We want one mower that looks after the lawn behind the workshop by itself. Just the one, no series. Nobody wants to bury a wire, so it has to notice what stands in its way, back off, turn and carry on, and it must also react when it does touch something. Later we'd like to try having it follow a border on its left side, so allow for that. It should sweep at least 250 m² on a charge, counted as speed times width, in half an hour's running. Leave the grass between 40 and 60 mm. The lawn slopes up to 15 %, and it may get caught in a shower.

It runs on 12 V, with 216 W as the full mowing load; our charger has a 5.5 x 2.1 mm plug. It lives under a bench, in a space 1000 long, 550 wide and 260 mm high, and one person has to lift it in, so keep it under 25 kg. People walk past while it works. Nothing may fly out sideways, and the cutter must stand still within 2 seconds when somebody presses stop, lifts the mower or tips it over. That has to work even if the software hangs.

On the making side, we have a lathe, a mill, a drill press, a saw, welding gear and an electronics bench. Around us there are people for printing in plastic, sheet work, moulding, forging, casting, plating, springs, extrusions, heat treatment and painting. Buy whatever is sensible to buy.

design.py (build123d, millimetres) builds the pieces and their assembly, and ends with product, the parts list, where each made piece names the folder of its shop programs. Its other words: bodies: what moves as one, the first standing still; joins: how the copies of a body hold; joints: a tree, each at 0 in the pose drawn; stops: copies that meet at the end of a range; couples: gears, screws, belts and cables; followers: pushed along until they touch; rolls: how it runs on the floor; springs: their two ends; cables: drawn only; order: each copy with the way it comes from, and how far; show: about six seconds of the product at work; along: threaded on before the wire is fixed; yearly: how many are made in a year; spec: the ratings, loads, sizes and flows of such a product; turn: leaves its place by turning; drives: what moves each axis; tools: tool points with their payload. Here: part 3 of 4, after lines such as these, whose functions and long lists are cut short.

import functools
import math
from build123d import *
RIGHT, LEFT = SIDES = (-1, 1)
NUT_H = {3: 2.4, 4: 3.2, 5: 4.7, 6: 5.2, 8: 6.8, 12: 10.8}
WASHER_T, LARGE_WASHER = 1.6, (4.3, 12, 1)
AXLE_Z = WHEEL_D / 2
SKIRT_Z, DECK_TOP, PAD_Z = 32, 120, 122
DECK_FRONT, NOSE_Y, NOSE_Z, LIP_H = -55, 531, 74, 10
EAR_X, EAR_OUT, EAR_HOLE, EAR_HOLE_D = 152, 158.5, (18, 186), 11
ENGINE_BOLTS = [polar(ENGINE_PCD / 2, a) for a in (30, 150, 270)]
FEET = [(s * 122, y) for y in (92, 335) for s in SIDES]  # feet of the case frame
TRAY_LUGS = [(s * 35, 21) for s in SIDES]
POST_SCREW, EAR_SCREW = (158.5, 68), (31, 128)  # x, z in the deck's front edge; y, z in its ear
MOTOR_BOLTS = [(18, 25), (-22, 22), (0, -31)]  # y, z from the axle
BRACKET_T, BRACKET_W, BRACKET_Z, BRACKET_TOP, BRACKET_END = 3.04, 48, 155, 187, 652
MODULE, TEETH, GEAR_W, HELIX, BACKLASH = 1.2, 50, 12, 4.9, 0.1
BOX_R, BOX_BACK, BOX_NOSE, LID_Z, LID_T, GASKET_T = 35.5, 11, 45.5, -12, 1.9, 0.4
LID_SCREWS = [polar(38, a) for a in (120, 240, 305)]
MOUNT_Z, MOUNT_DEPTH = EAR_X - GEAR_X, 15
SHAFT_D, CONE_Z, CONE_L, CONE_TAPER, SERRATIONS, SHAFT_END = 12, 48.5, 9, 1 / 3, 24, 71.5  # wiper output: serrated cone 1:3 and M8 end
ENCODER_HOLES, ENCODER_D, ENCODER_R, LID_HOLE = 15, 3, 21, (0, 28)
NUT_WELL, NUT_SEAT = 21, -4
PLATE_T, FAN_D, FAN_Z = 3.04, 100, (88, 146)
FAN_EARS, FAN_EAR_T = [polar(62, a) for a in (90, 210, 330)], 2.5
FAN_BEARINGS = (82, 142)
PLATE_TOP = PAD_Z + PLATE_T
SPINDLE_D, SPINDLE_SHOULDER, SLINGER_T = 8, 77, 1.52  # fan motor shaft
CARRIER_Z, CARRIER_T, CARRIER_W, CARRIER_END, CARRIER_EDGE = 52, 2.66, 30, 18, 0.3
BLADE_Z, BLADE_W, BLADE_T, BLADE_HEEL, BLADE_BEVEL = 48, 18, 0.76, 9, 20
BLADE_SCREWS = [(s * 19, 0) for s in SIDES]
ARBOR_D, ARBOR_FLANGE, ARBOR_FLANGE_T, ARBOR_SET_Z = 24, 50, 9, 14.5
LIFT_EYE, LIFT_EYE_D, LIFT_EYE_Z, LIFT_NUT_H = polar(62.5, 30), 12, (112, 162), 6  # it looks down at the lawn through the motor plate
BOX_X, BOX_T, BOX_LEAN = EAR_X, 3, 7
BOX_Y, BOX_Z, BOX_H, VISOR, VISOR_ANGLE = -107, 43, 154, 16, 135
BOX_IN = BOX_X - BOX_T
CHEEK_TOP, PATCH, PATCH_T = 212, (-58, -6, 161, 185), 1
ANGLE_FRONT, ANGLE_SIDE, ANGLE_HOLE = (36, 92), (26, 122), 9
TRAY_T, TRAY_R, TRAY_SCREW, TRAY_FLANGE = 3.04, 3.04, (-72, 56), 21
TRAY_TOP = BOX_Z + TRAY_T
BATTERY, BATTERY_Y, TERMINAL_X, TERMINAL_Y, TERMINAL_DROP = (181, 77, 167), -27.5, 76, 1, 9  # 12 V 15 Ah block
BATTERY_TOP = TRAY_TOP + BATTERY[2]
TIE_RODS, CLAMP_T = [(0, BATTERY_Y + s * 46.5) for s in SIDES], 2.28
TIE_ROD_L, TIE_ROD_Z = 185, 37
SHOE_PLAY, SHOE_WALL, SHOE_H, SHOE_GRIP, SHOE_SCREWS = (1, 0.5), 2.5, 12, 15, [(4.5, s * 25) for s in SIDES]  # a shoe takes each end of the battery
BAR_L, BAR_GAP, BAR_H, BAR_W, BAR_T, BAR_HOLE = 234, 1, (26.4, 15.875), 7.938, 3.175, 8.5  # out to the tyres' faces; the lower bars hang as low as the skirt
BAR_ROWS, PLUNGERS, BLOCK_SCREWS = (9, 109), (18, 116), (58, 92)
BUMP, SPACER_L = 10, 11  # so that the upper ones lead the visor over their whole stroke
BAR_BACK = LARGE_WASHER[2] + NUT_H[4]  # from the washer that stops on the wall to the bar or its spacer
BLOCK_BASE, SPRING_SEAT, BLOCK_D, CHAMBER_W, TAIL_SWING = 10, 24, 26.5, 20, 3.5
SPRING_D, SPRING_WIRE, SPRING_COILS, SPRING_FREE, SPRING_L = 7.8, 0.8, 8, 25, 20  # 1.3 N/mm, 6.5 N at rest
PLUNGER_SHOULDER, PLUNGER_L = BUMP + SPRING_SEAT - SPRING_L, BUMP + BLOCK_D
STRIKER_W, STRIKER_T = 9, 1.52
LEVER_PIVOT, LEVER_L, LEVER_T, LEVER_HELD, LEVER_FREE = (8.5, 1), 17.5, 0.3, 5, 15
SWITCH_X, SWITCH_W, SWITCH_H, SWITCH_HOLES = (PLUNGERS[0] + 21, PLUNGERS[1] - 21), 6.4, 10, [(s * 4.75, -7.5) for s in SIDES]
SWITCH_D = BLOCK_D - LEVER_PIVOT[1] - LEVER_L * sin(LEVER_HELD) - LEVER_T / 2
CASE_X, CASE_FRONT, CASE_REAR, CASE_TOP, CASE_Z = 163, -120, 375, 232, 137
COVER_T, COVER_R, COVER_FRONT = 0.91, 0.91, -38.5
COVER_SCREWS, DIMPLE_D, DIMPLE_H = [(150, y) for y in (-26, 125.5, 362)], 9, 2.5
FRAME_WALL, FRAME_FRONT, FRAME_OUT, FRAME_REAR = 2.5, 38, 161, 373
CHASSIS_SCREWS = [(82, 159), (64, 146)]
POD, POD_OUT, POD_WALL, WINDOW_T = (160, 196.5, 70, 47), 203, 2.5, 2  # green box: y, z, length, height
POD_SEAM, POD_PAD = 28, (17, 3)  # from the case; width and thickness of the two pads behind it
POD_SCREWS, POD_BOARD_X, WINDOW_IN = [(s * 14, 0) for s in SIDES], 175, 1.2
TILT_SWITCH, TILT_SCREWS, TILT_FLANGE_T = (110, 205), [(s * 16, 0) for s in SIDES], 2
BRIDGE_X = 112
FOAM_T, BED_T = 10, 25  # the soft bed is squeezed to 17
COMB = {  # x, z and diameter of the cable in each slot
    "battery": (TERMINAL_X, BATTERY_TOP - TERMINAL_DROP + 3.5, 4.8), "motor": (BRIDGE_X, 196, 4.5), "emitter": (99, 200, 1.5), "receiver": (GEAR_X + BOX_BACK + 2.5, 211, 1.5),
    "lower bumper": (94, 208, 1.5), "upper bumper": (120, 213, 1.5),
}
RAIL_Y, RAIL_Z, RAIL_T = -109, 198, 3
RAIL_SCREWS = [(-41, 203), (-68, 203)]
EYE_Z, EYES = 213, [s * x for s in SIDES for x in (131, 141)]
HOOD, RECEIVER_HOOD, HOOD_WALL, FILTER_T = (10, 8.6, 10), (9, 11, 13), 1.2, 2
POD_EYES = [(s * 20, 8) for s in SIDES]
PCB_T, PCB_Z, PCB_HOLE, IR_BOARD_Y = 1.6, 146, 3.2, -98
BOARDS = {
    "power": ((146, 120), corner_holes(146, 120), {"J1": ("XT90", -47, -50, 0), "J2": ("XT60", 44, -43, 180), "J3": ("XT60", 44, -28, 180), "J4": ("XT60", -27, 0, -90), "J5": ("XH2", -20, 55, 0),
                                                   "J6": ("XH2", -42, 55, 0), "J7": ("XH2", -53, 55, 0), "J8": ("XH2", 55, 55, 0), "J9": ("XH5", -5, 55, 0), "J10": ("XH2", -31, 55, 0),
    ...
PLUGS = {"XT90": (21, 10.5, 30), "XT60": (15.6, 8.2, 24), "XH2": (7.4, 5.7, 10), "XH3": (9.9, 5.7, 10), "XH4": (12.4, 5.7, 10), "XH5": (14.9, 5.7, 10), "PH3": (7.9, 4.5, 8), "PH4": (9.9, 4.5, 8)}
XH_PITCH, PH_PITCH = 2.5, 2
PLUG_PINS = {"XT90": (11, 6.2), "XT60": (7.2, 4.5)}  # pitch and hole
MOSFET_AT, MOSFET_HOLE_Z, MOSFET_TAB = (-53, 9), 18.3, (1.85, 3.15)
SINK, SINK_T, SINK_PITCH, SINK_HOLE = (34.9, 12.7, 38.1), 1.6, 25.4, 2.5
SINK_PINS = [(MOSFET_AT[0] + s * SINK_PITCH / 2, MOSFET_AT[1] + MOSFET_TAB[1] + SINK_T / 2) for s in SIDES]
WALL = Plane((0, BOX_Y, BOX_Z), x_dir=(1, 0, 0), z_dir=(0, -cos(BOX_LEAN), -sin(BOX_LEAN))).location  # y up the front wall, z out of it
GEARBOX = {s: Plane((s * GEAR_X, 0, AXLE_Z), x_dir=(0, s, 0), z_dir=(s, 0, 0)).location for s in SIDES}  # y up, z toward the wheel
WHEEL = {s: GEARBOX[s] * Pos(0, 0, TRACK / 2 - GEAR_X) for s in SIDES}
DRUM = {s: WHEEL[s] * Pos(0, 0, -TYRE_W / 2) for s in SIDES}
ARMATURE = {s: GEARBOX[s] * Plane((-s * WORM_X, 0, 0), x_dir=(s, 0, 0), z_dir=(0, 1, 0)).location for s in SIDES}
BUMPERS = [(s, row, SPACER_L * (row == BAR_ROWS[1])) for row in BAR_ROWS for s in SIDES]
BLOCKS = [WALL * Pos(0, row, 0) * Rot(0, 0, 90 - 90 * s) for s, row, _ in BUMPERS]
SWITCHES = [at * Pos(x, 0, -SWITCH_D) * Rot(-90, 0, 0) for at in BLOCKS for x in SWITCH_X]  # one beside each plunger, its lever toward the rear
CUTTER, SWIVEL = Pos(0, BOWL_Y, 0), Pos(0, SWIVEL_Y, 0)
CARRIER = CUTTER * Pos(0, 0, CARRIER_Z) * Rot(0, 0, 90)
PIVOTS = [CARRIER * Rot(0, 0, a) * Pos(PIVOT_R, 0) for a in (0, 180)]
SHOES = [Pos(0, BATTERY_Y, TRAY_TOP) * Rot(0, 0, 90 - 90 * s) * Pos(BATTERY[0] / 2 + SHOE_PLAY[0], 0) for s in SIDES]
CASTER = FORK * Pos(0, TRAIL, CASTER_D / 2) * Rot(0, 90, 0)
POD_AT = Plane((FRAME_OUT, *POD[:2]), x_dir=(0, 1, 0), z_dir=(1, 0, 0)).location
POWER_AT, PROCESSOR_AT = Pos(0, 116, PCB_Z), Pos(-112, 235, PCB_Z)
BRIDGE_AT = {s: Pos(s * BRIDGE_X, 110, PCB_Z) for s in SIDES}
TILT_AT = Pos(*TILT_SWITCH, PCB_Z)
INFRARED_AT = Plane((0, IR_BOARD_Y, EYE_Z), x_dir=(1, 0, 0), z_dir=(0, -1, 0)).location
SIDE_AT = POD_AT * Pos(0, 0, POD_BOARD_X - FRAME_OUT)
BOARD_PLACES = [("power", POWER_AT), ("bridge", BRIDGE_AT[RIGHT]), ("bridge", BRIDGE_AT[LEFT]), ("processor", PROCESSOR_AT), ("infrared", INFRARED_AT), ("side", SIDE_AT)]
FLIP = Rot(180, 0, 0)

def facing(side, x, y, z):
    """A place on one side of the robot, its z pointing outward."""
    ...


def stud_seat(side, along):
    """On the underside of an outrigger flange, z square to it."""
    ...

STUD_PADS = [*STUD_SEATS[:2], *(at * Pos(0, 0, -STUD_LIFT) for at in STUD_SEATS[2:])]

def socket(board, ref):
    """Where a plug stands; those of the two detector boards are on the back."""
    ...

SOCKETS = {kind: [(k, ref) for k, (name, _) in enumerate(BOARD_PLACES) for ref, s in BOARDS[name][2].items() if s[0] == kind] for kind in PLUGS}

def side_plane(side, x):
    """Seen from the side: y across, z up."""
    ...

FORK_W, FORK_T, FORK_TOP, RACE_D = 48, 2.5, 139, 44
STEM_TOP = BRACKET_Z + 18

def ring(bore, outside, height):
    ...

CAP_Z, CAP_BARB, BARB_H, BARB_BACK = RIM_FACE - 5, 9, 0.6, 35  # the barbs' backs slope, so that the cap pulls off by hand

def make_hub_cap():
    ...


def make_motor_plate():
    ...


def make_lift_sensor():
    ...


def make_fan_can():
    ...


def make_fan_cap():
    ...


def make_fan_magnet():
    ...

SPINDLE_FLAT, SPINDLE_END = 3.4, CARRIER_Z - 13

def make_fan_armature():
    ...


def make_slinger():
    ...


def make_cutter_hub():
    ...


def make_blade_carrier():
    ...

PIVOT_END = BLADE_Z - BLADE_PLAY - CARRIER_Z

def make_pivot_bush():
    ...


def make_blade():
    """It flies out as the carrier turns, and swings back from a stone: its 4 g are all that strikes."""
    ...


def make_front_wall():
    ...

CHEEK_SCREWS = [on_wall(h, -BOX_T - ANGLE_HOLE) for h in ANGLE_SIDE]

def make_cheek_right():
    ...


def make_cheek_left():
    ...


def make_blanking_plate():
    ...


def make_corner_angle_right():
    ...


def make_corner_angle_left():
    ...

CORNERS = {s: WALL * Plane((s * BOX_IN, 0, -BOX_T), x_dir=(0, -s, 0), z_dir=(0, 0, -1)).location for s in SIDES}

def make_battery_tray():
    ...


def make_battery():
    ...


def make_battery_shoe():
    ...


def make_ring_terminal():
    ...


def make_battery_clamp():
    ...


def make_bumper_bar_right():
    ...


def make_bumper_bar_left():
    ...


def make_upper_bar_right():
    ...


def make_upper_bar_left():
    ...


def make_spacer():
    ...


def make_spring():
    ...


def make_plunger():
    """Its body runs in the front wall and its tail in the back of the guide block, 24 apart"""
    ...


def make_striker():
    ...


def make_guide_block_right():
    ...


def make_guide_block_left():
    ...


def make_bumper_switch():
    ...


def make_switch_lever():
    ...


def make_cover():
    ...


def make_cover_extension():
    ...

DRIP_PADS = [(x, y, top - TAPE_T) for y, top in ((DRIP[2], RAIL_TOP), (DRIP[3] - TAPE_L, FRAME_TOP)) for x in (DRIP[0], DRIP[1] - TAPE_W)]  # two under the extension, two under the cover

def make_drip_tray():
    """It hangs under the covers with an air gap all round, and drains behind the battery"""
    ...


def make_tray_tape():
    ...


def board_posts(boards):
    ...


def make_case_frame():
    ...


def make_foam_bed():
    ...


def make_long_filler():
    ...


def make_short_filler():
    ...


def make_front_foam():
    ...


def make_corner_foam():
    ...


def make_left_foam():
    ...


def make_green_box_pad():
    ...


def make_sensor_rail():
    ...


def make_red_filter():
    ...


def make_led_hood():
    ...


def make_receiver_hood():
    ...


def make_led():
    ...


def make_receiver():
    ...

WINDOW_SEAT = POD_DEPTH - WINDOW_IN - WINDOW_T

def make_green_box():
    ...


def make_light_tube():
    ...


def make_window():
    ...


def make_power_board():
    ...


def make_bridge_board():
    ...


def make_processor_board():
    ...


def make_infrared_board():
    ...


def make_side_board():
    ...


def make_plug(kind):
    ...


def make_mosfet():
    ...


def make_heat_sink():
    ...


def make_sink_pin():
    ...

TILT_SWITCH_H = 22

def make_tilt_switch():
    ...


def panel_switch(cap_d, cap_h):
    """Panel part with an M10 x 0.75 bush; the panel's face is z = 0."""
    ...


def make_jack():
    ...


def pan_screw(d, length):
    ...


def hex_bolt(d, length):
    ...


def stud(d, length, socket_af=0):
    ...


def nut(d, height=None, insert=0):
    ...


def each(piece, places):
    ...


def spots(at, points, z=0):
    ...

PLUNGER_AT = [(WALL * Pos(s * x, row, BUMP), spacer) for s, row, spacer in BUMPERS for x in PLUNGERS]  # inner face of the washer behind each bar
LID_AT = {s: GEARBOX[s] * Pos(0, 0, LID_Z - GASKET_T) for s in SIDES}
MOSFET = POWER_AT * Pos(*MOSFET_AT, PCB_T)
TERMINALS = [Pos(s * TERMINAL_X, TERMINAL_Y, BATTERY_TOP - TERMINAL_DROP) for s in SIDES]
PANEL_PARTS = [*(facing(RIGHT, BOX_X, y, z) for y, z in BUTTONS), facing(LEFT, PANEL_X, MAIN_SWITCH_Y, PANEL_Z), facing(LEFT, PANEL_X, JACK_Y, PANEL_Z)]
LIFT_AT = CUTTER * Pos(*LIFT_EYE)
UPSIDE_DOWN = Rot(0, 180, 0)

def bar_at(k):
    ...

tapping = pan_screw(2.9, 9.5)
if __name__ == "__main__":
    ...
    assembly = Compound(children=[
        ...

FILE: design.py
        *each(nut(8, insert=2.4), [at * Pos(0, 0, NUT_SEAT + WASHER_T) for at in DRUM.values()]),  # Wheel nut
        *each(make_hub_cap(), [at * Pos(0, 0, CAP_Z) for at in WHEEL.values()]),  # Hub cap
        CUTTER * Pos(0, 0, PAD_Z) * make_motor_plate(),  # Motor plate-1
        *each(hex_bolt(6, 16), spots(CUTTER, ENGINE_BOLTS, PLATE_TOP)),  # Plate bolt
        LIFT_AT * make_lift_sensor(),  # Lift sensor-1
        *each(nut(12, LIFT_NUT_H), [LIFT_AT * Pos(0, 0, z) for z in (PAD_Z - LIFT_NUT_H, PLATE_TOP)]),  # Lift sensor nut
        CUTTER * make_fan_can(),  # Cutter motor can-1
        CUTTER * make_fan_cap(),  # Cutter motor cap-1
        *each(make_fan_magnet(), [CUTTER * Rot(0, 0, 90 * k) for k in range(4)]),  # Cutter motor magnet
        CUTTER * make_fan_armature(),  # Cutter armature-1
        *each(ring(10, 15.1, 8), [CUTTER * Pos(0, 0, z) for z in FAN_BEARINGS]),  # Cutter inner ring
        *each(ring(15.2, 26, 8), [CUTTER * Pos(0, 0, z) for z in FAN_BEARINGS]),  # Cutter outer ring
        *each(pan_screw(5, 14), spots(CUTTER, FAN_EARS, PLATE_TOP + FAN_EAR_T)),  # Cutter motor screw
        *each(nut(5, insert=1.5), [at * FLIP for at in spots(CUTTER, FAN_EARS, PAD_Z)]),  # Cutter motor nut
        CUTTER * Pos(0, 0, SPINDLE_SHOULDER - SLINGER_T) * make_slinger(),  # Slinger-1
        CUTTER * Pos(0, 0, CARRIER_Z + CARRIER_T) * make_cutter_hub(),  # Cutter hub-1
        CUTTER * Pos(SPINDLE_FLAT + 8, 0, CARRIER_Z + CARRIER_T + ARBOR_SET_Z) * Rot(0, 90, 0) * stud(5, 8, 2.5),  # Set screw-1
        CARRIER * make_blade_carrier(),  # Blade carrier-1
        *each(hex_bolt(5, 10), [at * FLIP for at in spots(CARRIER, BLADE_SCREWS)]),  # Blade bolt
        CARRIER * FLIP * ring(8.4, 16, WASHER_T),  # Blade washer-1
        CARRIER * FLIP * Pos(0, 0, WASHER_T) * nut(8, insert=2.4),  # Blade nut-1
        *each(make_pivot_bush(), PIVOTS),  # Pivot bush
        *each(make_blade(), [at * Pos(0, 0, BLADE_Z - CARRIER_Z) for at in PIVOTS]),  # Blade
        *each(ring(*LARGE_WASHER), [at * Pos(0, 0, PIVOT_END) * FLIP for at in PIVOTS]),  # Pivot washer
        *each(pan_screw(4, 14), [at * Pos(0, 0, PIVOT_END - LARGE_WASHER[2]) * FLIP for at in PIVOTS]),  # Pivot screw
        *each(nut(4, insert=1.8), [at * Pos(0, 0, CARRIER_T) for at in PIVOTS]),  # Pivot nut
        Pos(0, 0, BOX_Z) * make_battery_tray(),  # Battery tray-1
        *each(pan_screw(5, 14), [Pos(x, y, BOX_Z) * FLIP for x, y in TRAY_LUGS]),  # Tray screw
        *each(stud(5, TIE_ROD_L), spots(Pos(), TIE_RODS, TIE_ROD_Z + TIE_ROD_L)),  # Tie rod
        *each(nut(5), [at for z in (BOX_Z - NUT_H[5], TRAY_TOP) for at in spots(Pos(), TIE_RODS, z)]),  # Tie nut
        *each(make_battery_shoe(), SHOES),  # Battery shoe
        *each(tapping, [p * FLIP for at in SHOES for p in spots(at, SHOE_SCREWS, -TRAY_T)]),  # Shoe screw
        Pos(0, BATTERY_Y, TRAY_TOP) * make_battery(),  # Battery-1
        Pos(0, 0, BATTERY_TOP) * make_battery_clamp(),  # Battery clamp-1
        *each(nut(5, insert=1.5), spots(Pos(), TIE_RODS, BATTERY_TOP + CLAMP_T)),  # Clamp nut
        *each(make_ring_terminal(), TERMINALS),  # Ring terminal
        *each(pan_screw(5, 10), [at * Pos(0, 0, 0.8) for at in TERMINALS]),  # Terminal screw
        Location() * make_cheek_right(),  # Cheek right-1
        Location() * make_cheek_left(),  # Cheek left-1
        side_plane(RIGHT, BOX_X + PATCH_T).location * make_blanking_plate(),  # Blanking plate-1
        *each(pan_screw(4, 12), [Pos(s * POST_SCREW[0], DECK_FRONT - BOX_T, POST_SCREW[1]) * Rot(90, 0, 0) for s in SIDES]),  # Post screw
        *each(pan_screw(4, 14), [facing(s, EAR_OUT, *EAR_SCREW) for s in SIDES]),  # Ear screw
        *each(nut(4), [facing(s, BOX_IN, *EAR_SCREW) * FLIP for s in SIDES]),  # Ear nut
        WALL * Pos(0, 0, -BOX_T) * make_front_wall(),  # Front wall-1
        CORNERS[RIGHT] * make_corner_angle_right(),  # Corner angle right-1
        CORNERS[LEFT] * make_corner_angle_left(),  # Corner angle left-1
        *each(pan_screw(3, 6), [WALL * Pos(s * (BOX_IN - ANGLE_HOLE), h) for s in SIDES for h in ANGLE_FRONT]),  # Wall screw
        *each(pan_screw(3, 6), [facing(s, BOX_X, *at) for s in SIDES for at in (*CHEEK_SCREWS, TRAY_SCREW)]),  # Cheek screw
        *each(make_guide_block_right(), BLOCKS[::2]),  # Guide block right
        *each(make_guide_block_left(), BLOCKS[1::2]),  # Guide block left
        *each(tapping, [at * Pos(x, 0) for at in BLOCKS for x in BLOCK_SCREWS]),  # Block screw
        bar_at(0) * make_bumper_bar_right(),  # Bumper bar right-1

        bar_at(1) * make_bumper_bar_left(),  # Bumper bar left-1
        bar_at(2) * make_upper_bar_right(),  # Upper bar right-1
        bar_at(3) * make_upper_bar_left(),  # Upper bar left-1
        *each(pan_screw(4, 14), [at * Pos(0, 0, BAR_BACK + BAR_T) for at, _ in PLUNGER_AT[:4]]),  # Lower bar screw
        *each(pan_screw(4, 25), [at * Pos(0, 0, BAR_BACK + spacer + BAR_T) for at, spacer in PLUNGER_AT[4:]]),  # Upper bar screw
        *each(make_spacer(), [at * Pos(0, 0, BAR_BACK) for at, _ in PLUNGER_AT[4:]]),  # Spacer
        *each(nut(4), [at * Pos(0, 0, LARGE_WASHER[2]) for at, _ in PLUNGER_AT]),  # Bar nut
        *each(ring(*LARGE_WASHER), [at for at, _ in PLUNGER_AT]),  # Stop washer
        *each(make_plunger(), [at for at, _ in PLUNGER_AT]),  # Plunger
        *each(make_spring(), [at * Pos(0, 0, -PLUNGER_SHOULDER - SPRING_L) for at, _ in PLUNGER_AT]),  # Spring
        *each(make_striker(), [at * Pos(0, 0, -BLOCK_D - STRIKER_T) for at in BLOCKS]),  # Striker
        *each(pan_screw(3, 6), [at * Pos(0, 0, -PLUNGER_L - STRIKER_T) * FLIP for at, _ in PLUNGER_AT]),  # Striker screw
        *each(make_bumper_switch(), SWITCHES),  # Bumper switch
        *each(make_switch_lever(), SWITCHES),  # Switch lever
        *each(pan_screw(2.2, 13), [at * Pos(middle + x, -s * SWITCH_W / 2, -y - SWITCH_D) * Rot(90 * s, 0, 0) for at, (s, _, _) in zip(BLOCKS, BUMPERS) for middle in SWITCH_X for x, y in SWITCH_HOLES]),  # Switch screw
        Pos(0, 0, CASE_Z - BED_T) * make_foam_bed(),  # Foam bed-1
        Location() * make_case_frame(),  # Case frame-1
        *each(pan_screw(5, 16), spots(Pos(), FEET, PAD_Z + 6)),  # Foot screw
        *each(pan_screw(2.2, 6.5), [facing(RIGHT, BOX_X + 4, *at) for at in CHASSIS_SCREWS]),  # Chassis screw
        TILT_AT * make_tilt_switch(),  # Tilt switch-1
        *each(tapping, spots(TILT_AT, TILT_SCREWS, TILT_FLANGE_T)),  # Tilt switch screw
        POWER_AT * make_power_board(),  # Power board-1
        *each(make_bridge_board(), BRIDGE_AT.values()),  # Bridge board
        PROCESSOR_AT * make_processor_board(),  # Processor board-1
        INFRARED_AT * make_infrared_board(),  # Infrared board-1
        SIDE_AT * make_side_board(),  # Side board-1
        *each(tapping, [*(at * Pos(0, 0, PCB_T) for at in board_posts([*BOARD_PLACES[:4], BOARD_PLACES[5]])), *(at * FLIP for at in board_posts(BOARD_PLACES[4:5]))]),  # Board screw
        *each(make_plug("XT60"), [socket(*s) for s in SOCKETS["XT60"]]),  # XT60 connector
        *each(make_plug("XT90"), [socket(*s) for s in SOCKETS["XT90"]]),  # XT90 connector
        *each(make_plug("XH2"), [socket(*s) for s in SOCKETS["XH2"]]),  # XH2 connector
        *each(make_plug("XH3"), [socket(*s) for s in SOCKETS["XH3"]]),  # XH3 connector
        *each(make_plug("XH4"), [socket(*s) for s in SOCKETS["XH4"]]),  # XH4 connector
        *each(make_plug("XH5"), [socket(*s) for s in SOCKETS["XH5"]]),  # XH5 connector
        *each(make_plug("PH3"), [socket(*s) for s in SOCKETS["PH3"]]),  # PH3 connector
        *each(make_plug("PH4"), [socket(*s) for s in SOCKETS["PH4"]]),  # PH4 connector
        MOSFET * make_mosfet(),  # Cutter MOSFET-1
        MOSFET * Pos(0, MOSFET_TAB[1] + SINK_T / 2) * make_heat_sink(),  # Heat sink-1
        *each(make_sink_pin(), spots(POWER_AT, SINK_PINS, PCB_T)),  # Sink pin
        MOSFET * Pos(0, MOSFET_TAB[0], MOSFET_HOLE_Z) * Rot(90, 0, 0) * pan_screw(3, 6),  # Sink screw-1
        MOSFET * Pos(0, MOSFET_TAB[1] + SINK_T, MOSFET_HOLE_Z) * Rot(-90, 0, 0) * nut(3),  # Sink nut-1
        *each(make_led(), [*spots(INFRARED_AT, [(x, 0) for x in EYES], PCB_T), *spots(SIDE_AT, POD_EYES, PCB_T)]),  # Infrared LED
        *each(make_receiver(), [INFRARED_AT * Pos(0, 0, PCB_T), SIDE_AT * Pos(0, POD_EYES[0][1], PCB_T)]),  # Infrared receiver
        PANEL_PARTS[0] * panel_switch(8, 6),  # Stop button-1
        PANEL_PARTS[1] * panel_switch(11, 8),  # Start button-1
        PANEL_PARTS[2] * panel_switch(4, 7),  # Main switch-1
        PANEL_PARTS[3] * make_jack(),  # Charging socket-1
        *each(nut(10, 5), [at * Pos(0, 0, -FRAME_WALL) * FLIP for at in PANEL_PARTS[:3]]),  # Panel nut
        PANEL_PARTS[3] * Pos(0, 0, -FRAME_WALL) * FLIP * nut(8, 4),  # Socket nut-1
        POD_AT * make_green_box(),  # Green box-1
        *each(make_green_box_pad(), spots(POD_AT, [(s * (POD[2] - POD_PAD[0]) / 2, 0) for s in SIDES])),  # Green box pad
        *each(tapping, [at * FLIP for at in spots(POD_AT, POD_SCREWS, -FRAME_WALL)]),  # Green box screw
        *each(make_light_tube(), spots(SIDE_AT, POD_EYES, PCB_T)),  # Light tube
        POD_AT * Pos(0, 0, WINDOW_SEAT) * make_window(),  # Window-1
        Location() * make_sensor_rail(),  # Sensor rail-1
        *each(pan_screw(4.2, 13), [facing(s, BOX_X, *at) for s in SIDES for at in RAIL_SCREWS]),  # Rail screw
        INFRARED_AT * Pos(0, 0, IR_BOARD_Y - RAIL_Y + RECEIVER_HOOD[2]) * make_red_filter(),  # Red filter-1
        *each(make_led_hood(), spots(INFRARED_AT, [(x, 0) for x in EYES], IR_BOARD_Y - RAIL_Y)),  # LED hood
        INFRARED_AT * Pos(0, 0, IR_BOARD_Y - RAIL_Y) * make_receiver_hood(),  # Receiver hood-1
        Plane.XZ.offset(-RAIL_Y).location * make_front_foam(),  # Front foam-1
        *each(make_corner_foam(), [side_plane(RIGHT, BOX_X + FOAM_T).location, side_plane(LEFT, BOX_X).location]),  # Corner foam
        side_plane(RIGHT, BOX_X + FOAM_T).location * make_long_filler(),  # Long filler-1
        side_plane(RIGHT, BOX_X + FOAM_T).location * make_short_filler(),  # Short filler-1
        side_plane(LEFT, EAR_OUT).location * make_left_foam(),  # Left foam-1
        Pos(0, 0, CASE_TOP) * UPSIDE_DOWN * make_cover(),  # Cover-1
        Pos(0, 0, CASE_TOP - COVER_T) * UPSIDE_DOWN * make_cover_extension(),  # Cover extension-1
        Location() * make_drip_tray(),  # Drip tray-1
        *each(make_tray_tape(), [Pos(*at) for at in DRIP_PADS]),  # Tray tape
        *each(tapping, spots(Pos(), COVER_SCREWS, CASE_TOP - DIMPLE_H)),  # Cover screw
    ])


# ---------------------------------------------------------------- product
def copies(name, *numbers):
    return [f"{name}-{n}" for n in numbers]


def all_of(name, count):
    return copies(name, *range(1, count + 1))


def point(at, x=0, y=0, z=0):
    return [round(v, 3) for v in (at * Pos(x, y, z)).position]


def way(at, x=0, y=0, z=1):
    return [round(v, 5) for v in (at * Pos(x, y, z)).position - at.position]


def put(names, direction=None, travel=30):
    step = {"put": [names] if isinstance(names, str) else names}
    return step | {"from": list(direction), "travel": travel} if direction else step


def made(folder, material, finish, **more):
    return {"folder": folder, "material": material, "finish": finish, **more}


def bought(name, material, finish, grams, **more):
    return {"bought": name, "material": material, "finish": finish, "grams": grams, **more}


def thread(male, d, pitch, start, end):
    return {"male": male, "d": d, "pitch": pitch, "from": list(start), "to": list(end)}


UP, DOWN, AHEAD, BEHIND = (0, 0, 1), (0, 0, -1), (0, -1, 0), (0, 1, 0)
OUT_OF_WALL, INTO_WALL = way(WALL), way(WALL, z=-1)
HAND = {RIGHT: "right", LEFT: "left"}
NUMBER = {RIGHT: 1, LEFT: 2}
WIPER = "windscreen wiper motors with worm gearbox 50:1, 12 V 50 W, a right-hand and a left-hand one"
SINK_NAME = "heat sink SK 104 for TO-220 with two solder pins, 38.1 high, 11 K/W"
FAN = "radiator fan motor 12 V 120 W"
TROLLEY = "trolley castor 125 x 30 with M12 stem"
SNAP_SWITCH = "subminiature lever microswitch, changeover, 12 V 3 A"
BUSH = [thread(True, 10, 0.75, (0, 0, 0), (0, 0, -10))]
GREY, BLACK, WHITE = "#74767a plastic", "#161618 plastic", "#ecece8 plastic"
COVER_PAINT, STEEL, ALUMINIUM = "#3c3d40 paint", "zinc steel", "aluminium"
BAR_NAMES = [f"{row} {HAND[s]} bumper" for row in ("lower", "upper") for s in SIDES]
SWITCH_NAMES = [f"{name} {end} switch" for name in BAR_NAMES for end in ("inner", "outer")]
BOARD_COPIES = ["Power board-1", "Bridge board-1", "Bridge board-2", "Processor board-1", "Infrared board-1", "Side board-1"]


def gearbox_threads(side):
    return [*(thread(False, 6, 1, (side * y, z, MOUNT_Z), (side * y, z, MOUNT_Z - MOUNT_DEPTH)) for y, z in MOTOR_BOLTS),
            *(thread(False, 3, 0.5, (-side * x, y, LID_Z), (-side * x, y, LID_Z + 9)) for x, y in LID_SCREWS)]


def bar_screw(n):
    return f"Lower bar screw-{n}" if n <= 4 else f"Upper bar screw-{n - 4}"


def bar(k):
    return f"{'Upper' if k > 1 else 'Bumper'} bar {HAND[BUMPERS[k][0]]}-1"


def handed(name, k):
    return f"{name} {HAND[BUMPERS[k][0]]}-{k // 2 + 1}"


def connectors(board):
    return [f"{kind} connector-{n + 1}" for kind in PLUGS for n, (k, _) in enumerate(SOCKETS[kind]) if k == board]


SOLDERED = {0: ["Cutter MOSFET-1", *all_of("Sink pin", 2)], 4: [*all_of("Infrared LED", 4), "Infrared receiver-1"], 5: ["Infrared LED-5", "Infrared LED-6", "Infrared receiver-2"]}


def board_steps(k):
    at = BOARD_PLACES[k][1]
    steps = [put(BOARD_COPIES[k]), put(connectors(k), way(at, z=-1 if k > 3 else 1))]
    return steps + [put(SOLDERED[k], way(at))] if k > 3 else steps


def drive_steps(side):
    n, out, inward = NUMBER[side], (side, 0, 0), (-side, 0, 0)
    unit = [f"Gearbox {HAND[side]}-1", f"Motor can-{n}", f"Brush plate-{n}", f"Armature-{n}", f"Output shaft-{n}", f"Encoder gear-{n}", *copies("Motor magnet", 2 * n - 1, 2 * n)]
    three = range(3 * n - 2, 3 * n + 1)
    return [{"group": f"{HAND[side]} lid", "steps": [put(f"Gearbox lid-{n}"), put(f"Grommet-{n}", inward, 10), put(f"Encoder emitter-{n}", out)]},
            {"group": f"{HAND[side]} gearmotor", "steps": [
                put(unit), put(f"Lid gasket-{n}", inward), put(f"@{HAND[side]} lid", inward), put(copies("Lid screw", *three), inward), put(f"Encoder receiver-{n}", out, 50)]},
            {"put": [f"@{HAND[side]} gearmotor"], "path": [[-side * 17, 0, 0], [0, -7, 0], [-side * 32, 0, 0], [0, 0, 200]]},
            put(copies("Motor bolt", *three), out)]


def wheel_steps(side):
    n, out, inward = NUMBER[side], (side, 0, 0), (-side, 0, 0)
    return [{"group": f"{HAND[side]} wheel", "steps": [put(f"Wheel hub-{n}"), put(f"Tyre-{n}", out, 60), put(f"Drum-{n}", inward), put(copies("Drum screw", *range(3 * n - 2, 3 * n + 1)), inward)]},
            put(f"@{HAND[side]} wheel", out, 60), put(f"Wheel washer-{n}", out, 60), put(f"Wheel nut-{n}", out, 60), put(f"Hub cap-{n}", out)]


def bumper_steps(k):
    pair, below = (2 * k + 1, 2 * k + 2), way(WALL, 0, -1, 0)
    guide = [put(handed("Guide block", k)), *(put([f"Bumper switch-{n}", f"Switch lever-{n}"], INTO_WALL) for n in pair), put(copies("Switch screw", *range(4 * k + 1, 4 * k + 5)), below, 16)]
    moving = [put(bar(k)), put([bar_screw(n) for n in pair], OUT_OF_WALL)]
    if k > 1:
        moving.append(put(copies("Spacer", *(n - 4 for n in pair)), INTO_WALL))
    moving += [put(copies(name, *pair), INTO_WALL) for name in ("Bar nut", "Stop washer", "Plunger")]
    return [{"group": f"{BAR_NAMES[k]} guide", "steps": guide}, put(f"@{BAR_NAMES[k]} guide", INTO_WALL), put(copies("Block screw", *pair), OUT_OF_WALL), put(copies("Spring", *pair), OUT_OF_WALL, 40),
            {"group": BAR_NAMES[k], "steps": moving}, put(f"@{BAR_NAMES[k]}", OUT_OF_WALL, 40), put(f"Striker-{k + 1}", INTO_WALL), put(copies("Striker screw", *pair), INTO_WALL)]


def rig_steps(side):
    n, up = NUMBER[side], way(stud_seat(side, 0))
    return [put([f"Front stud-{n}", f"Levelling stud-{n}"], up), put(f"Stud washer-{4 + n}", up, 50), put(f"Stud nut-{4 + n}", up, 50), put(f"Stud nut-{6 + n}", up), put(f"Outrigger {HAND[side]}-1", up, 40),
            put(copies("Stud washer", n, n + 2), up), put(copies("Stud nut", n, n + 2), up)]


def cable(d, colour, *points):
    """A lead along straight runs, each corner rounded to four diameters."""
    points = [Vector(*p) for p in points]
    runs = [(b - a).normalized() for a, b in zip(points, points[1:])]
    through = [(points[0], runs[0])]
    for corner, before, after in zip(points[1:], runs, runs[1:]):
        back = 4 * d * math.tan(math.radians(before.get_angle(after) / 2))
        through += [(corner - before * back, before), (corner + after * back, after)]
    through.append((points[-1], runs[-1]))
    return {"d": d, "finish": f"{colour} rubber", "through": [["chassis", [round(v, 2) for v in p], [round(v, 3) for v in run]] for p, run in through]}


def plug(board, ref, height, pole=0):
    """The end of a lead in its plug, and the corner above it at that height."""
    top = point(socket(board, ref), pole, 0, PLUGS[BOARDS[BOARD_PLACES[board][0]][2][ref][0]][2])
    return [top, [*top[:2], height]]


POWER, PROCESSOR, BRIDGE = 0, 3, {RIGHT: 1, LEFT: 2}


def combed(side, slot, colour, start, board, ref, pole=0):
    """A cable from the front box, through its slot of the comb, to a plug."""
    x, z, d = COMB[slot]
    top, corner = plug(board, ref, z, pole)
    past_comb = [[side * x, FRAME_FRONT + 16, z]] * (corner[0] != side * x)
    return cable(d, colour, *start, *past_comb, corner, top)


def side_cables(side):
    s, first = side, side == RIGHT
    encoder, bumpers = ("J4", ("J7", "J9")) if first else ("J5", ("J8", "J10"))
    riser = lambda slot, y, z: [[s * COMB[slot][0], y, height] for height in (z, COMB[slot][1])]
    receiver = point(GEARBOX[s], 0, ENCODER_R + 4, BOX_BACK + 2.5)
    pairs = [SWITCHES[2 * k:2 * k + 2] for k in (NUMBER[s] - 1, NUMBER[s] + 1)]
    lower, upper = ([point(outer, 8, -SWITCH_H - 2, s * up) for up in (0, 16)] for _, outer in pairs)
    return [
        cable(4.5, "red", *plug(POWER, "J3" if first else "J2", 196), *plug(BRIDGE[s], "J1", 196)[::-1]),
        combed(s, "motor", "blue", [point(GEARBOX[s], 0, BOX_R + 10, 0), [s * BRIDGE_X, 0, COMB["motor"][1]]], BRIDGE[s], "J2"),
        cable(2.5, "grey", *plug(BRIDGE[s], "J3", 178), *plug(PROCESSOR, "J2" if first else "J3", 178)[::-1]),
        combed(s, "emitter", "yellow", [point(LID_AT[s], *LID_HOLE, 2), *riser("emitter", 0, AXLE_Z + LID_HOLE[1])], PROCESSOR, encoder, -2.5),
        combed(s, "receiver", "green", riser("receiver", 0, receiver[2]), PROCESSOR, encoder, 2.5),
        *(cable(1.5, "white", point(inner, 8, -SWITCH_H - 2), point(outer, -8, -SWITCH_H - 2)) for inner, outer in pairs),
        combed(s, "lower bumper", "white", [*lower, *riser("lower bumper", -70, 85)], PROCESSOR, bumpers[0]),
        combed(s, "upper bumper", "white", [*upper, *riser("upper bumper", -72, 178)], PROCESSOR, bumpers[1]),
    ]


def sensor_cable(d, start, ref, height):
    return cable(d, "black", start, [*start[:2], height], *plug(POWER, ref, height)[::-1])


def panel_cable(k, ref, height, depth=22):
    end = point(PANEL_PARTS[k], z=-depth)
    return cable(2.5, "black", end, point(PANEL_PARTS[k], z=-depth - 20), *plug(POWER, ref, height)[::-1])


product = {
    "name": "Robotic lawn mower",
    "yearly": 1,  # a one-off, built by its user
    "pieces": {
        "Deck": made("deck", "aluminium A356", "#c9cacf paint", threads=[thread(False, 6, 1, point(at), point(at, z=-14)) for at in STUD_PADS]),
        "Outrigger right": made("outrigger_right", "structural steel S355", STEEL),
        "Outrigger left": made("outrigger_left", "structural steel S355", STEEL),
        "Caster bracket": made("caster_bracket", "structural steel S355", STEEL),
        "Drum": made("drum", "aluminium 6061-T6", ALUMINIUM),
        "Wheel hub": made("wheel_hub", "PA12", WHITE),
        "Hub cap": made("hub_cap", "PA12", "#dfe0c4 plastic"),
        "Motor plate": made("motor_plate", "aluminium 5052-H32", ALUMINIUM),
        "Slinger": made("slinger", "stainless spring steel 301", "stainless steel"),  # hard, since the blade nut, at 10 N m, presses it onto a narrow shoulder
        "Cutter hub": made("cutter_hub", "aluminium 6061-T6", ALUMINIUM),
        "Blade carrier": made("blade_carrier", "aluminium 5052-H32", ALUMINIUM),
        "Pivot bush": made("pivot_bush", "stainless steel 303", "stainless steel"),
        "Blade": made("blade", "stainless steel 420", "stainless steel"),
        "Battery tray": made("battery_tray", "aluminium 5052-H32", ALUMINIUM),
        "Battery clamp": made("battery_clamp", "mild steel S235", STEEL),
        "Battery shoe": made("battery_shoe", "PA12", BLACK),
        "Cheek right": made("cheek_right", "PA12", GREY),
        "Cheek left": made("cheek_left", "PA12", GREY),
        "Blanking plate": made("blanking_plate", "ABS", BLACK),
        "Front wall": made("front_wall", "ASA", GREY),
        "Corner angle right": made("corner_angle_right", "aluminium 6063-T6", ALUMINIUM),
        "Corner angle left": made("corner_angle_left", "aluminium 6063-T6", ALUMINIUM),
        "Guide block right": made("guide_block_right", "PA12", WHITE),
        "Guide block left": made("guide_block_left", "PA12", WHITE),
        **{name: made(name.lower().replace(" ", "_"), "aluminium 6061-T6", "#d9cf9f anodised aluminium") for name in ("Bumper bar right", "Bumper bar left", "Upper bar right", "Upper bar left")},
        "Plunger": made("plunger", "stainless steel 303", "stainless steel"),
        "Striker": made("striker", "stainless steel 304", "stainless steel"),
        "Spacer": made("spacer", "aluminium 6061-T6", ALUMINIUM),
        "Spring": made("spring", "stainless steel 304", "stainless steel"),
        "Case frame": made("case_frame", "PA12", BLACK),
        "Cover": made("cover", "steel DC01", COVER_PAINT),
        "Cover extension": made("cover_extension", "steel DC01", COVER_PAINT),
        "Drip tray": made("drip_tray", "PA12", GREY),
        **{name: made(name.lower().replace(" ", "_"), "foam", "#e4e4e4 foam") for name in ("Foam bed", "Long filler", "Short filler", "Front foam", "Corner foam", "Left foam", "Green box pad")},
        "Sensor rail": made("sensor_rail", "PA12", BLACK),
        "Red filter": made("red_filter", "acrylic", "#8c1616 clear plastic"),
        "LED hood": made("led_hood", "PA12", BLACK),
        "Receiver hood": made("receiver_hood", "PA12", BLACK),
        "Green box": made("green_box", "PA12", "#2fbf68 plastic"),
        "Light tube": made("light_tube", "PA12", BLACK),
        "Window": made("window", "acrylic", "#35624a clear plastic"),
        **{f"{name.capitalize()} board": made(f"{name}_board", "FR4", "#1f6b3a plastic") for name in BOARDS},
        **{f"Gearbox {HAND[s]}": bought(WIPER, "aluminium A380", ALUMINIUM, 330, threads=gearbox_threads(s)) for s in SIDES},
        "Motor can": bought(WIPER, "steel DC01", "black paint", 210),
        "Motor magnet": bought(WIPER, "ferrite", "#303030 paint", 60),
        "Brush plate": bought(WIPER, "bakelite", "#5a3a22 plastic", 20),
        "Armature": bought(WIPER, "steel C45", "steel", 430),
        "Output shaft": bought(WIPER, "steel C45", "steel", 70, threads=[thread(True, 8, 1.25, (0, 0, CONE_Z + CONE_L), (0, 0, SHAFT_END))]),
        "Encoder gear": bought(WIPER, "acetal (POM)", WHITE, 45),
        "Gearbox lid": bought(WIPER, "aluminium 5052-H32", ALUMINIUM, 21),
        "Lid gasket": bought(WIPER, "card", "#8a7a5a paint", 0.3),
        "Encoder emitter": bought("infrared emitter 5 V 20 mA, half of an optical switch", "PC", BLACK, 1),
        "Encoder receiver": bought("phototransistor 5 V, half of an optical switch", "PC", BLACK, 1),
        "Grommet": bought("rubber grommet for a 1.5 mm lead", "rubber EPDM", "black rubber", 0.1),
        **{name: bought("large washer ISO 7093, 4.3 x 12 x 1", "stainless steel 304", "stainless steel", 0.8) for name in ("Stop washer", "Pivot washer")},
        "Tyre": bought("semi-pneumatic mower tyre 180 x 50", "rubber NR", "#232324 rubber", 480),
        "Cutter motor can": bought(FAN, "steel DC01", STEEL, 320),
        "Cutter motor cap": bought(FAN, "steel DC01", STEEL, 230),
        "Cutter motor magnet": bought(FAN, "ferrite", "#303030 paint", 50),
        "Cutter armature": bought(FAN, "steel C45", "steel", 780, threads=[thread(True, 8, 1.25, (0, 0, CARRIER_Z + 1), (0, 0, SPINDLE_END))]),
        "Cutter inner ring": bought(FAN, "bearing steel 100Cr6", "steel", 6),  # its two 6000 ball bearings
        "Cutter outer ring": bought(FAN, "bearing steel 100Cr6", "steel", 13),
        "Caster stem": bought(TROLLEY, "mild steel S235", STEEL, 120, threads=[thread(True, 12, 1.75, (0, 0, BRACKET_Z), (0, 0, STEM_TOP))]),
        "Caster fork": bought(TROLLEY, "steel DC01", STEEL, 290),
        "Caster wheel": bought(TROLLEY, "PP", "#8f9599 plastic", 120),
        "Caster tyre": bought(TROLLEY, "TPE", "#77796f rubber", 115),
        "Thread guard": bought(TROLLEY, "PP", "#74787f plastic", 10),
        "Caster sleeve": bought(TROLLEY, "mild steel S235", STEEL, 3),
        **{f"Caster {name} ring": bought("sealed ball bearing 608-2RS, 8 x 22 x 7", "bearing steel 100Cr6", "steel", grams) for name, grams in (("inner", 4), ("outer", 8))},
        "Battery": bought("sealed lead-acid battery 12 V 15 Ah, 181 x 77 x 167", "ABS", "#202022 plastic", 4800, threads=[
            thread(False, 5, 0.8, *((s * TERMINAL_X, TERMINAL_Y - BATTERY_Y, BATTERY[2] - TERMINAL_DROP - z) for z in (0, 10))) for s in SIDES]),
        "Tray tape": bought("double-sided acrylic foam tape 5 x 0.8, for outdoors, to 90 C, cut from the roll", "foam", "#55565a foam", 0.2),
        "Ring terminal": bought("ring terminal M5 for 6 mm2", "copper", "tin", 3),
        "Bumper switch": bought(SNAP_SWITCH, "PBT-GF30", BLACK, 2),
        "Switch lever": bought(SNAP_SWITCH, "stainless spring steel 301", "stainless steel", 0.2),
        "XT90 connector": bought("XT90 keyed socket and plug, 45 A lasting, 90 A peak", "PA6", "yellow plastic", 15),
        "XT60 connector": bought("XT60 keyed socket and plug, 30 A lasting, 60 A peak", "PA6", "yellow plastic", 7),
        **{f"XH{n} connector": bought(f"JST XH keyed socket and plug, {n} poles, 3 A", "PA6", WHITE, 0.5) for n in (2, 3, 4, 5)},
        **{f"PH{n} connector": bought(f"JST PH keyed socket and plug, {n} poles, 2 A", "PA6", WHITE, 0.3) for n in (3, 4)},
        "Cutter MOSFET": bought("MOSFET IRF3205, TO-220, 55 V 110 A", "bakelite", BLACK, 2),
        "Heat sink": bought(SINK_NAME, "aluminium 6063-T6", "black anodised aluminium", 17),
        "Sink pin": bought(SINK_NAME, "brass C260", "tin", 0.3),
        "Lift sensor": bought("photoelectric distance switch M12, 12 V 25 mA, NPN, on from 40 to 150 mm", "PBT-GF30", BLACK, 15,
                              threads=[thread(True, LIFT_EYE_D, 1, (0, 0, LIFT_EYE_Z[0]), (0, 0, LIFT_EYE_Z[1] - 8))]),
        "Tilt switch": bought("damped tip-over switch, opens at 25 degrees, 12 V 1 A", "PA6", BLACK, 15),
        "Infrared LED": bought("infrared LED 5 mm 940 nm, 50 degree beam, 20 mA, 0.03 W", "acrylic", "clear", 0.3),
        "Infrared receiver": bought("infrared receiver TSOP34838, 38 kHz 5 V", "acrylic", BLACK, 1),
        "Stop button": bought("latching push button, normally closed, 12 V 3 A", "PA6", "#c0281e plastic", 5, threads=BUSH),
        "Start button": bought("push button, normally open, 12 V 3 A", "PA6", "#1f9a5c plastic", 5, threads=BUSH),
        "Main switch": bought("latching main switch 12 V 5 A", "PA6", "chrome", 5, threads=BUSH),
        "Charging socket": {"bought": "JACK 5.5x2.1"},
        # Machine screws, studs and plain nuts are set with thread locker, but for those of the battery's terminals and the panel; the joins leave it out
        **{name: {"bought": size} for size, names in {
            "ROD M6x30": ["Front stud"], "ROD M6x55": ["Levelling stud"], "ROD M5x185": ["Tie rod"], "ISO4026 M5x8": ["Set screw"],
            "ISO7089 M6": ["Stud washer"], "ISO7089 M8": ["Wheel washer", "Blade washer"],
            "ISO4032 M3": ["Sink nut"], "ISO4032 M4": ["Bracket nut", "Bar nut", "Ear nut"], "ISO4032 M5": ["Tie nut"], "ISO4032 M6": ["Stud nut"],
            "ISO4035 M10x0.75": ["Panel nut"], "ISO4035 M8x1": ["Socket nut"], "ISO4035 M12x1": ["Lift sensor nut"],
            "ISO10511 M4": ["Pivot nut"], "ISO7040 M5": ["Cutter motor nut", "Clamp nut"], "ISO7040 M8": ["Axle nut", "Wheel nut", "Blade nut"], "ISO7040 M12": ["Stem nut"],
            "ISO4017 M5x10": ["Blade bolt"], "ISO4017 M6x16": ["Plate bolt"], "ISO4017 M6x25": ["Motor bolt"], "ISO4017 M8x60": ["Caster axle"],
            "ISO7045 M3x6": ["Wall screw", "Cheek screw", "Sink screw", "Striker screw"], "ISO7045 M3x8": ["Lid screw"],
            "ISO7045 M4x10": ["Bracket screw"], "ISO7045 M4x12": ["Post screw"], "ISO7045 M4x14": ["Ear screw", "Pivot screw", "Lower bar screw"], "ISO7045 M4x25": ["Upper bar screw"],
            "ISO7045 M5x10": ["Terminal screw"], "ISO7045 M5x14": ["Tray screw", "Cutter motor screw"], "ISO7045 M5x16": ["Foot screw"],
            "TAPPING 2.2x6.5": ["Chassis screw"], "TAPPING 2.2x13": ["Switch screw"],
            "TAPPING 2.9x9.5": ["Board screw", "Green box screw", "Cover screw", "Block screw", "Shoe screw", "Tilt switch screw"],
            "TAPPING 4.2x13": ["Rail screw"], "TAPPING 4.2x25": ["Drum screw"]}.items() for name in names},
    },
    "bodies": {
        "chassis": ["Deck-1"],
        **{f"{HAND[s]} wheel": [*(f"{name}-{n}" for name in ("Output shaft", "Encoder gear", "Drum", "Wheel hub", "Tyre", "Wheel washer", "Wheel nut", "Hub cap")),
                                *copies("Drum screw", *range(3 * n - 2, 3 * n + 1))] for s, n in NUMBER.items()},
        **{f"{HAND[s]} armature": [f"Armature-{n}"] for s, n in NUMBER.items()},
        "cutter": ["Cutter armature-1", "Slinger-1", "Cutter hub-1", "Set screw-1", "Blade carrier-1", "Blade washer-1", "Blade nut-1",
                   *(c for name in ("Cutter inner ring", "Blade bolt", "Pivot bush", "Pivot washer", "Pivot screw", "Pivot nut") for c in all_of(name, 2))],
        **{f"blade {n}": [f"Blade-{n}"] for n in (1, 2)},
        "caster fork": ["Caster fork-1", "Caster axle-1", "Axle nut-1", "Caster sleeve-1", *all_of("Thread guard", 2), *all_of("Caster inner ring", 2)],
        "caster wheel": ["Caster wheel-1", "Caster tyre-1", *all_of("Caster outer ring", 2)],
        **{name: [bar(k), f"Striker-{k + 1}", *(c for n in (2 * k + 1, 2 * k + 2) for c in (
            bar_screw(n), f"Bar nut-{n}", f"Stop washer-{n}", f"Plunger-{n}", f"Striker screw-{n}", *copies("Spacer", n - 4) * (n > 4)))] for k, name in enumerate(BAR_NAMES)},
        **{name: [f"Switch lever-{n + 1}"] for n, name in enumerate(SWITCH_NAMES)},
    },
    "joins": [
        *([a, b, "glue"] for s, n in NUMBER.items() for a, b in ((f"Encoder emitter-{n}", f"Gearbox lid-{n}"), (f"Encoder receiver-{n}", f"Gearbox {HAND[s]}-1"))),
        *([f"{name}-{n}", f"Wheel hub-{n}", how] for name, how in (("Tyre", "press"), ("Hub cap", "snap")) for n in (1, 2)),  # the tyre is stretched over the rim's flanges
        *([f"Caster outer ring-{n}", "Caster wheel-1", "press"] for n in (1, 2)),
        *([part, board, "solder"] for k, board in enumerate(BOARD_COPIES) for part in (*connectors(k), *SOLDERED.get(k, []))),
        *([part, "Sensor rail-1", "glue"] for part in ("Receiver hood-1", "Front foam-1", *all_of("LED hood", 4))),
        *([part, "Case frame-1", "glue"] for part in ("Long filler-1", "Short filler-1", "Left foam-1", "Foam bed-1")),
        ["Corner foam-1", "Cheek right-1", "glue"], ["Corner foam-2", "Cheek left-1", "glue"], ["Blanking plate-1", "Cheek right-1", "glue"],
        *([part, "Side board-1", "glue"] for part in all_of("Light tube", 2)),
        *([part, "Green box-1", "glue"] for part in all_of("Green box pad", 2)),
        ["Window-1", "Green box-1", "snap"], ["Red filter-1", "Receiver hood-1", "glue"],
        ["Cover extension-1", "Cover-1", "glue"],
        *([tape, part, "glue"] for k, tape in enumerate(all_of("Tray tape", 4)) for part in ("Drip tray-1", "Cover extension-1" if k < 2 else "Cover-1")),  # the pads are sealed with primer first
    ],
    "joints": [
        *({"name": f"{HAND[s]} wheel", "type": "hinge", "on": "chassis", "moves": f"{HAND[s]} wheel", "at": point(GEARBOX[s], z=28), "axis": [1, 0, 0]} for s in SIDES),
        *({"name": f"{HAND[s]} armature", "type": "hinge", "on": "chassis", "moves": f"{HAND[s]} armature", "at": point(ARMATURE[s], z=35), "axis": [0, 0, 1]} for s in SIDES),
        {"name": "cutter", "type": "hinge", "on": "chassis", "moves": "cutter", "at": point(CUTTER, z=FAN_BEARINGS[0]), "axis": [0, 0, -1]},
        *({"name": f"blade {n + 1}", "type": "hinge", "on": "cutter", "moves": f"blade {n + 1}", "at": point(at, z=BLADE_Z - CARRIER_Z + BLADE_T / 2), "axis": [0, 0, 1]} for n, at in enumerate(PIVOTS)),
        {"name": "caster swivel", "type": "hinge", "on": "chassis", "moves": "caster fork", "at": point(SWIVEL, z=FORK_TOP), "axis": [0, 0, 1]},
        {"name": "caster wheel", "type": "hinge", "on": "caster fork", "moves": "caster wheel", "at": point(CASTER), "axis": [1, 0, 0]},
        *({"name": name, "type": "slide", "on": "chassis", "moves": name, "at": point(at, PLUNGERS[1]), "axis": INTO_WALL, "range": [0, BUMP]} for name, at in zip(BAR_NAMES, BLOCKS)),
        *({"name": name, "type": "hinge", "on": "chassis", "moves": name, "at": point(at, *LEVER_PIVOT), "axis": way(at), "range": [LEVER_HELD - LEVER_FREE, LEVER_HELD]} for name, at in zip(SWITCH_NAMES, SWITCHES)),
    ],
    "stops": [stop for k, name in enumerate(BAR_NAMES) for stop in ({"joint": name, "at": 0, "between": [f"Striker-{k + 1}", handed("Guide block", k)]},
                                                                   {"joint": name, "at": BUMP, "between": [f"Stop washer-{2 * k + 2}", "Front wall-1"]})],
    "couples": [{"follows": f"{HAND[s]} armature", "drive": f"{HAND[s]} wheel", "ratio": TEETH, "between": [f"Armature-{n}", f"Encoder gear-{n}"]} for s, n in NUMBER.items()],
    "springs": [{"copy": f"Spring-{n + 1}", "from": ["chassis", point(at, z=-PLUNGER_SHOULDER - SPRING_L)], "to": [BAR_NAMES[n // 2], point(at, z=-PLUNGER_SHOULDER)]} for n, (at, _) in enumerate(PLUNGER_AT)],
    "followers": [{"joint": name, "between": [f"Switch lever-{n + 1}", f"Striker-{n // 2 + 1}"], "toward": -1} for n, name in enumerate(SWITCH_NAMES)],
    "drives": [
        *({"joint": f"{HAND[s]} wheel", "by": [f"Motor can-{n}", f"Armature-{n}"], "rated": 3.5, "peak": 18, "speed": 300} for s, n in NUMBER.items()),
        {"joint": "cutter", "by": ["Cutter motor can-1", "Cutter armature-1"], "rated": 0.33, "peak": 1.2, "speed": 15600},
    ],
    "tools": [{"on": "Blade carrier-1", "at": point(CARRIER), "payload_kg": 0}],
    "rolls": {"along": list(AHEAD), "wheels": [["right wheel", "Tyre-1"], ["left wheel", "Tyre-2"], ["caster wheel", "Caster tyre-1"]]},

    # Rails:
    #   12 V, 30 A fuse: battery -> power board J1, 6 mm2. Relay K1 passes it on to the motors: 18 A when mowing, 33 A at most for long, 76 A for half a second if all three stall.
    #   12 V, 3 A fuse: main switch (J5) -> stop button (J6) -> tilt switch (J10) -> coil of K1 and the latch. The charging socket (J8) feeds it through a diode.
    #   12 V, 0.3 A, from the latch: coil of K2, gate driver, comparators, lift sensor, and processor board J1 by way of J9.
    #   5 V, 0.1 A: regulator of the processor board -> processor, encoders, both detector boards.
    #   5 V, 2 mA: regulator of the power board -> the three shunt amplifiers and the comparators' limits.
    # Start: the green button (J7) sets the latch and so wakes the processor. K1 closes with all motors off; the buzzer sounds for 2 s before any of them runs.
    # Stop circuit, without software: the red button, the main switch, a tilt of 25 degrees, a lift (J11: no lawn within 150 for 0.2 s, a fouled lens or a broken lead), a motor's overload,
    #   a battery under 10.5 V or a live charger lets the latch go. K1 cuts all three motors and K2 brakes the cutter; only the green button starts it again.
    # Wheel motors, 4 A, 20 A stalled, tripping at 8 A (0.5 s when stalled): power board J3, J2 -> bridge J1 and its 15 A fuse; bridge J2 -> motor, 2 x 1.5 mm2; processor J2, J3 -> bridge J3.
    # Cutter motor, 10 A, 36 A stalled, tripping at 16.5 A (0.6 s when stalled): 20 A fuse -> relay K2 -> J4, 2 x 2.5 mm2 -> MOSFET, which ramps it up; the signals of both come with J9.
    # Brakes: K2 at rest shorts the cutter motor, 0.87 N m at full speed, which stops its 0.0016 kg m2 in 1.6 s. The bridges short the wheel motors, and the worms hold. No fans.
    # Encoders -> processor J4, J5. The break contacts of each bumper's two switches in parallel -> J7 to J10.
    # Front detector -> J6, sharing each side's input with its bumpers. Side detector -> J11. The software of the three controllers is left out
    # Only the battery, the cutter motor and the detectors have each wire drawn; the other cables hold two or three cores
    "cables": [
        *(combed(s, "battery", colour, [point(at, 0, 17, 3.5)], POWER, "J1", s * PLUG_PINS["XT90"][0] / 2) for s, at, colour in zip(SIDES, TERMINALS, ("black", "red"))),
        *(cable(3.4, colour, point(CUTTER, x, -32, FAN_Z[1] + 8), point(CUTTER, x, -32, 190), *plug(POWER, "J4", 190, x)[::-1]) for colour, x in (("black", -3.6), ("red", 3.6))),
        *side_cables(RIGHT), *side_cables(LEFT),
        cable(2.5, "grey", *plug(POWER, "J9", 174), *plug(PROCESSOR, "J1", 174)[::-1]),
        panel_cable(0, "J6", 200), panel_cable(1, "J7", 182), panel_cable(2, "J5", 194), panel_cable(3, "J8", 194, 13),
        sensor_cable(2.5, point(TILT_AT, z=TILT_SWITCH_H), "J10", 184), sensor_cable(3, point(LIFT_AT, z=LIFT_EYE_Z[1]), "J11", 178),
        *(cable(1.2, colour, point(socket(4, "J1"), x, 0, 10), point(socket(4, "J1"), x, 0, FRAME_FRONT + 18 - IR_BOARD_Y), *plug(PROCESSOR, "J6", 218 + 0.7 * x, x * PH_PITCH / XH_PITCH)[::-1])
          for colour, x in (("red", -3.75), ("black", -1.25), ("orange", 1.25), ("violet", 3.75))),
        *(cable(1.2, colour, point(socket(5, "J1"), x, 0, 10), point(socket(5, "J1"), x, 0, 40), *plug(PROCESSOR, "J11", 184, x * PH_PITCH / XH_PITCH)[::-1])
          for colour, x in (("red", -2.5), ("black", 0), ("orange", 2.5))),
    ],
    "order": [
        put("Deck-1"),
        *rig_steps(RIGHT), *rig_steps(LEFT),
        put("Caster bracket-1", BEHIND), put(all_of("Bracket screw", 4), BEHIND), put(all_of("Bracket nut", 4), AHEAD, 12),
        {"group": "caster wheel", "steps": [put(["Caster wheel-1", "Caster tyre-1", "Caster sleeve-1"]), put(["Caster inner ring-1", "Caster outer ring-1"], (1, 0, 0)),
                                            put(["Caster inner ring-2", "Caster outer ring-2"], (-1, 0, 0)), put("Thread guard-1", (-1, 0, 0)), put("Thread guard-2", (1, 0, 0))]},
        {"group": "caster", "steps": [put(["Caster stem-1", "Caster fork-1"]), put("@caster wheel", AHEAD, 100), put("Caster axle-1", (-1, 0, 0), 70), put("Axle nut-1", (1, 0, 0))]},
        put("@caster", DOWN), put("Stem nut-1", UP),
        {"group": "motor plate", "steps": [put("Motor plate-1"), put("Lift sensor-1", UP), put("Lift sensor nut-1", DOWN), put("Lift sensor nut-2", UP, 50)]},
        {"group": "cutter motor", "steps": [
            put(["Cutter motor can-1", "Cutter motor cap-1", "Cutter armature-1", *all_of("Cutter motor magnet", 4), *all_of("Cutter inner ring", 2), *all_of("Cutter outer ring", 2)]),
            put("@motor plate", DOWN, 130), put(all_of("Cutter motor screw", 3), UP), put(all_of("Cutter motor nut", 3), DOWN)]},
        put("@cutter motor", UP, 100), put(all_of("Plate bolt", 3), UP),
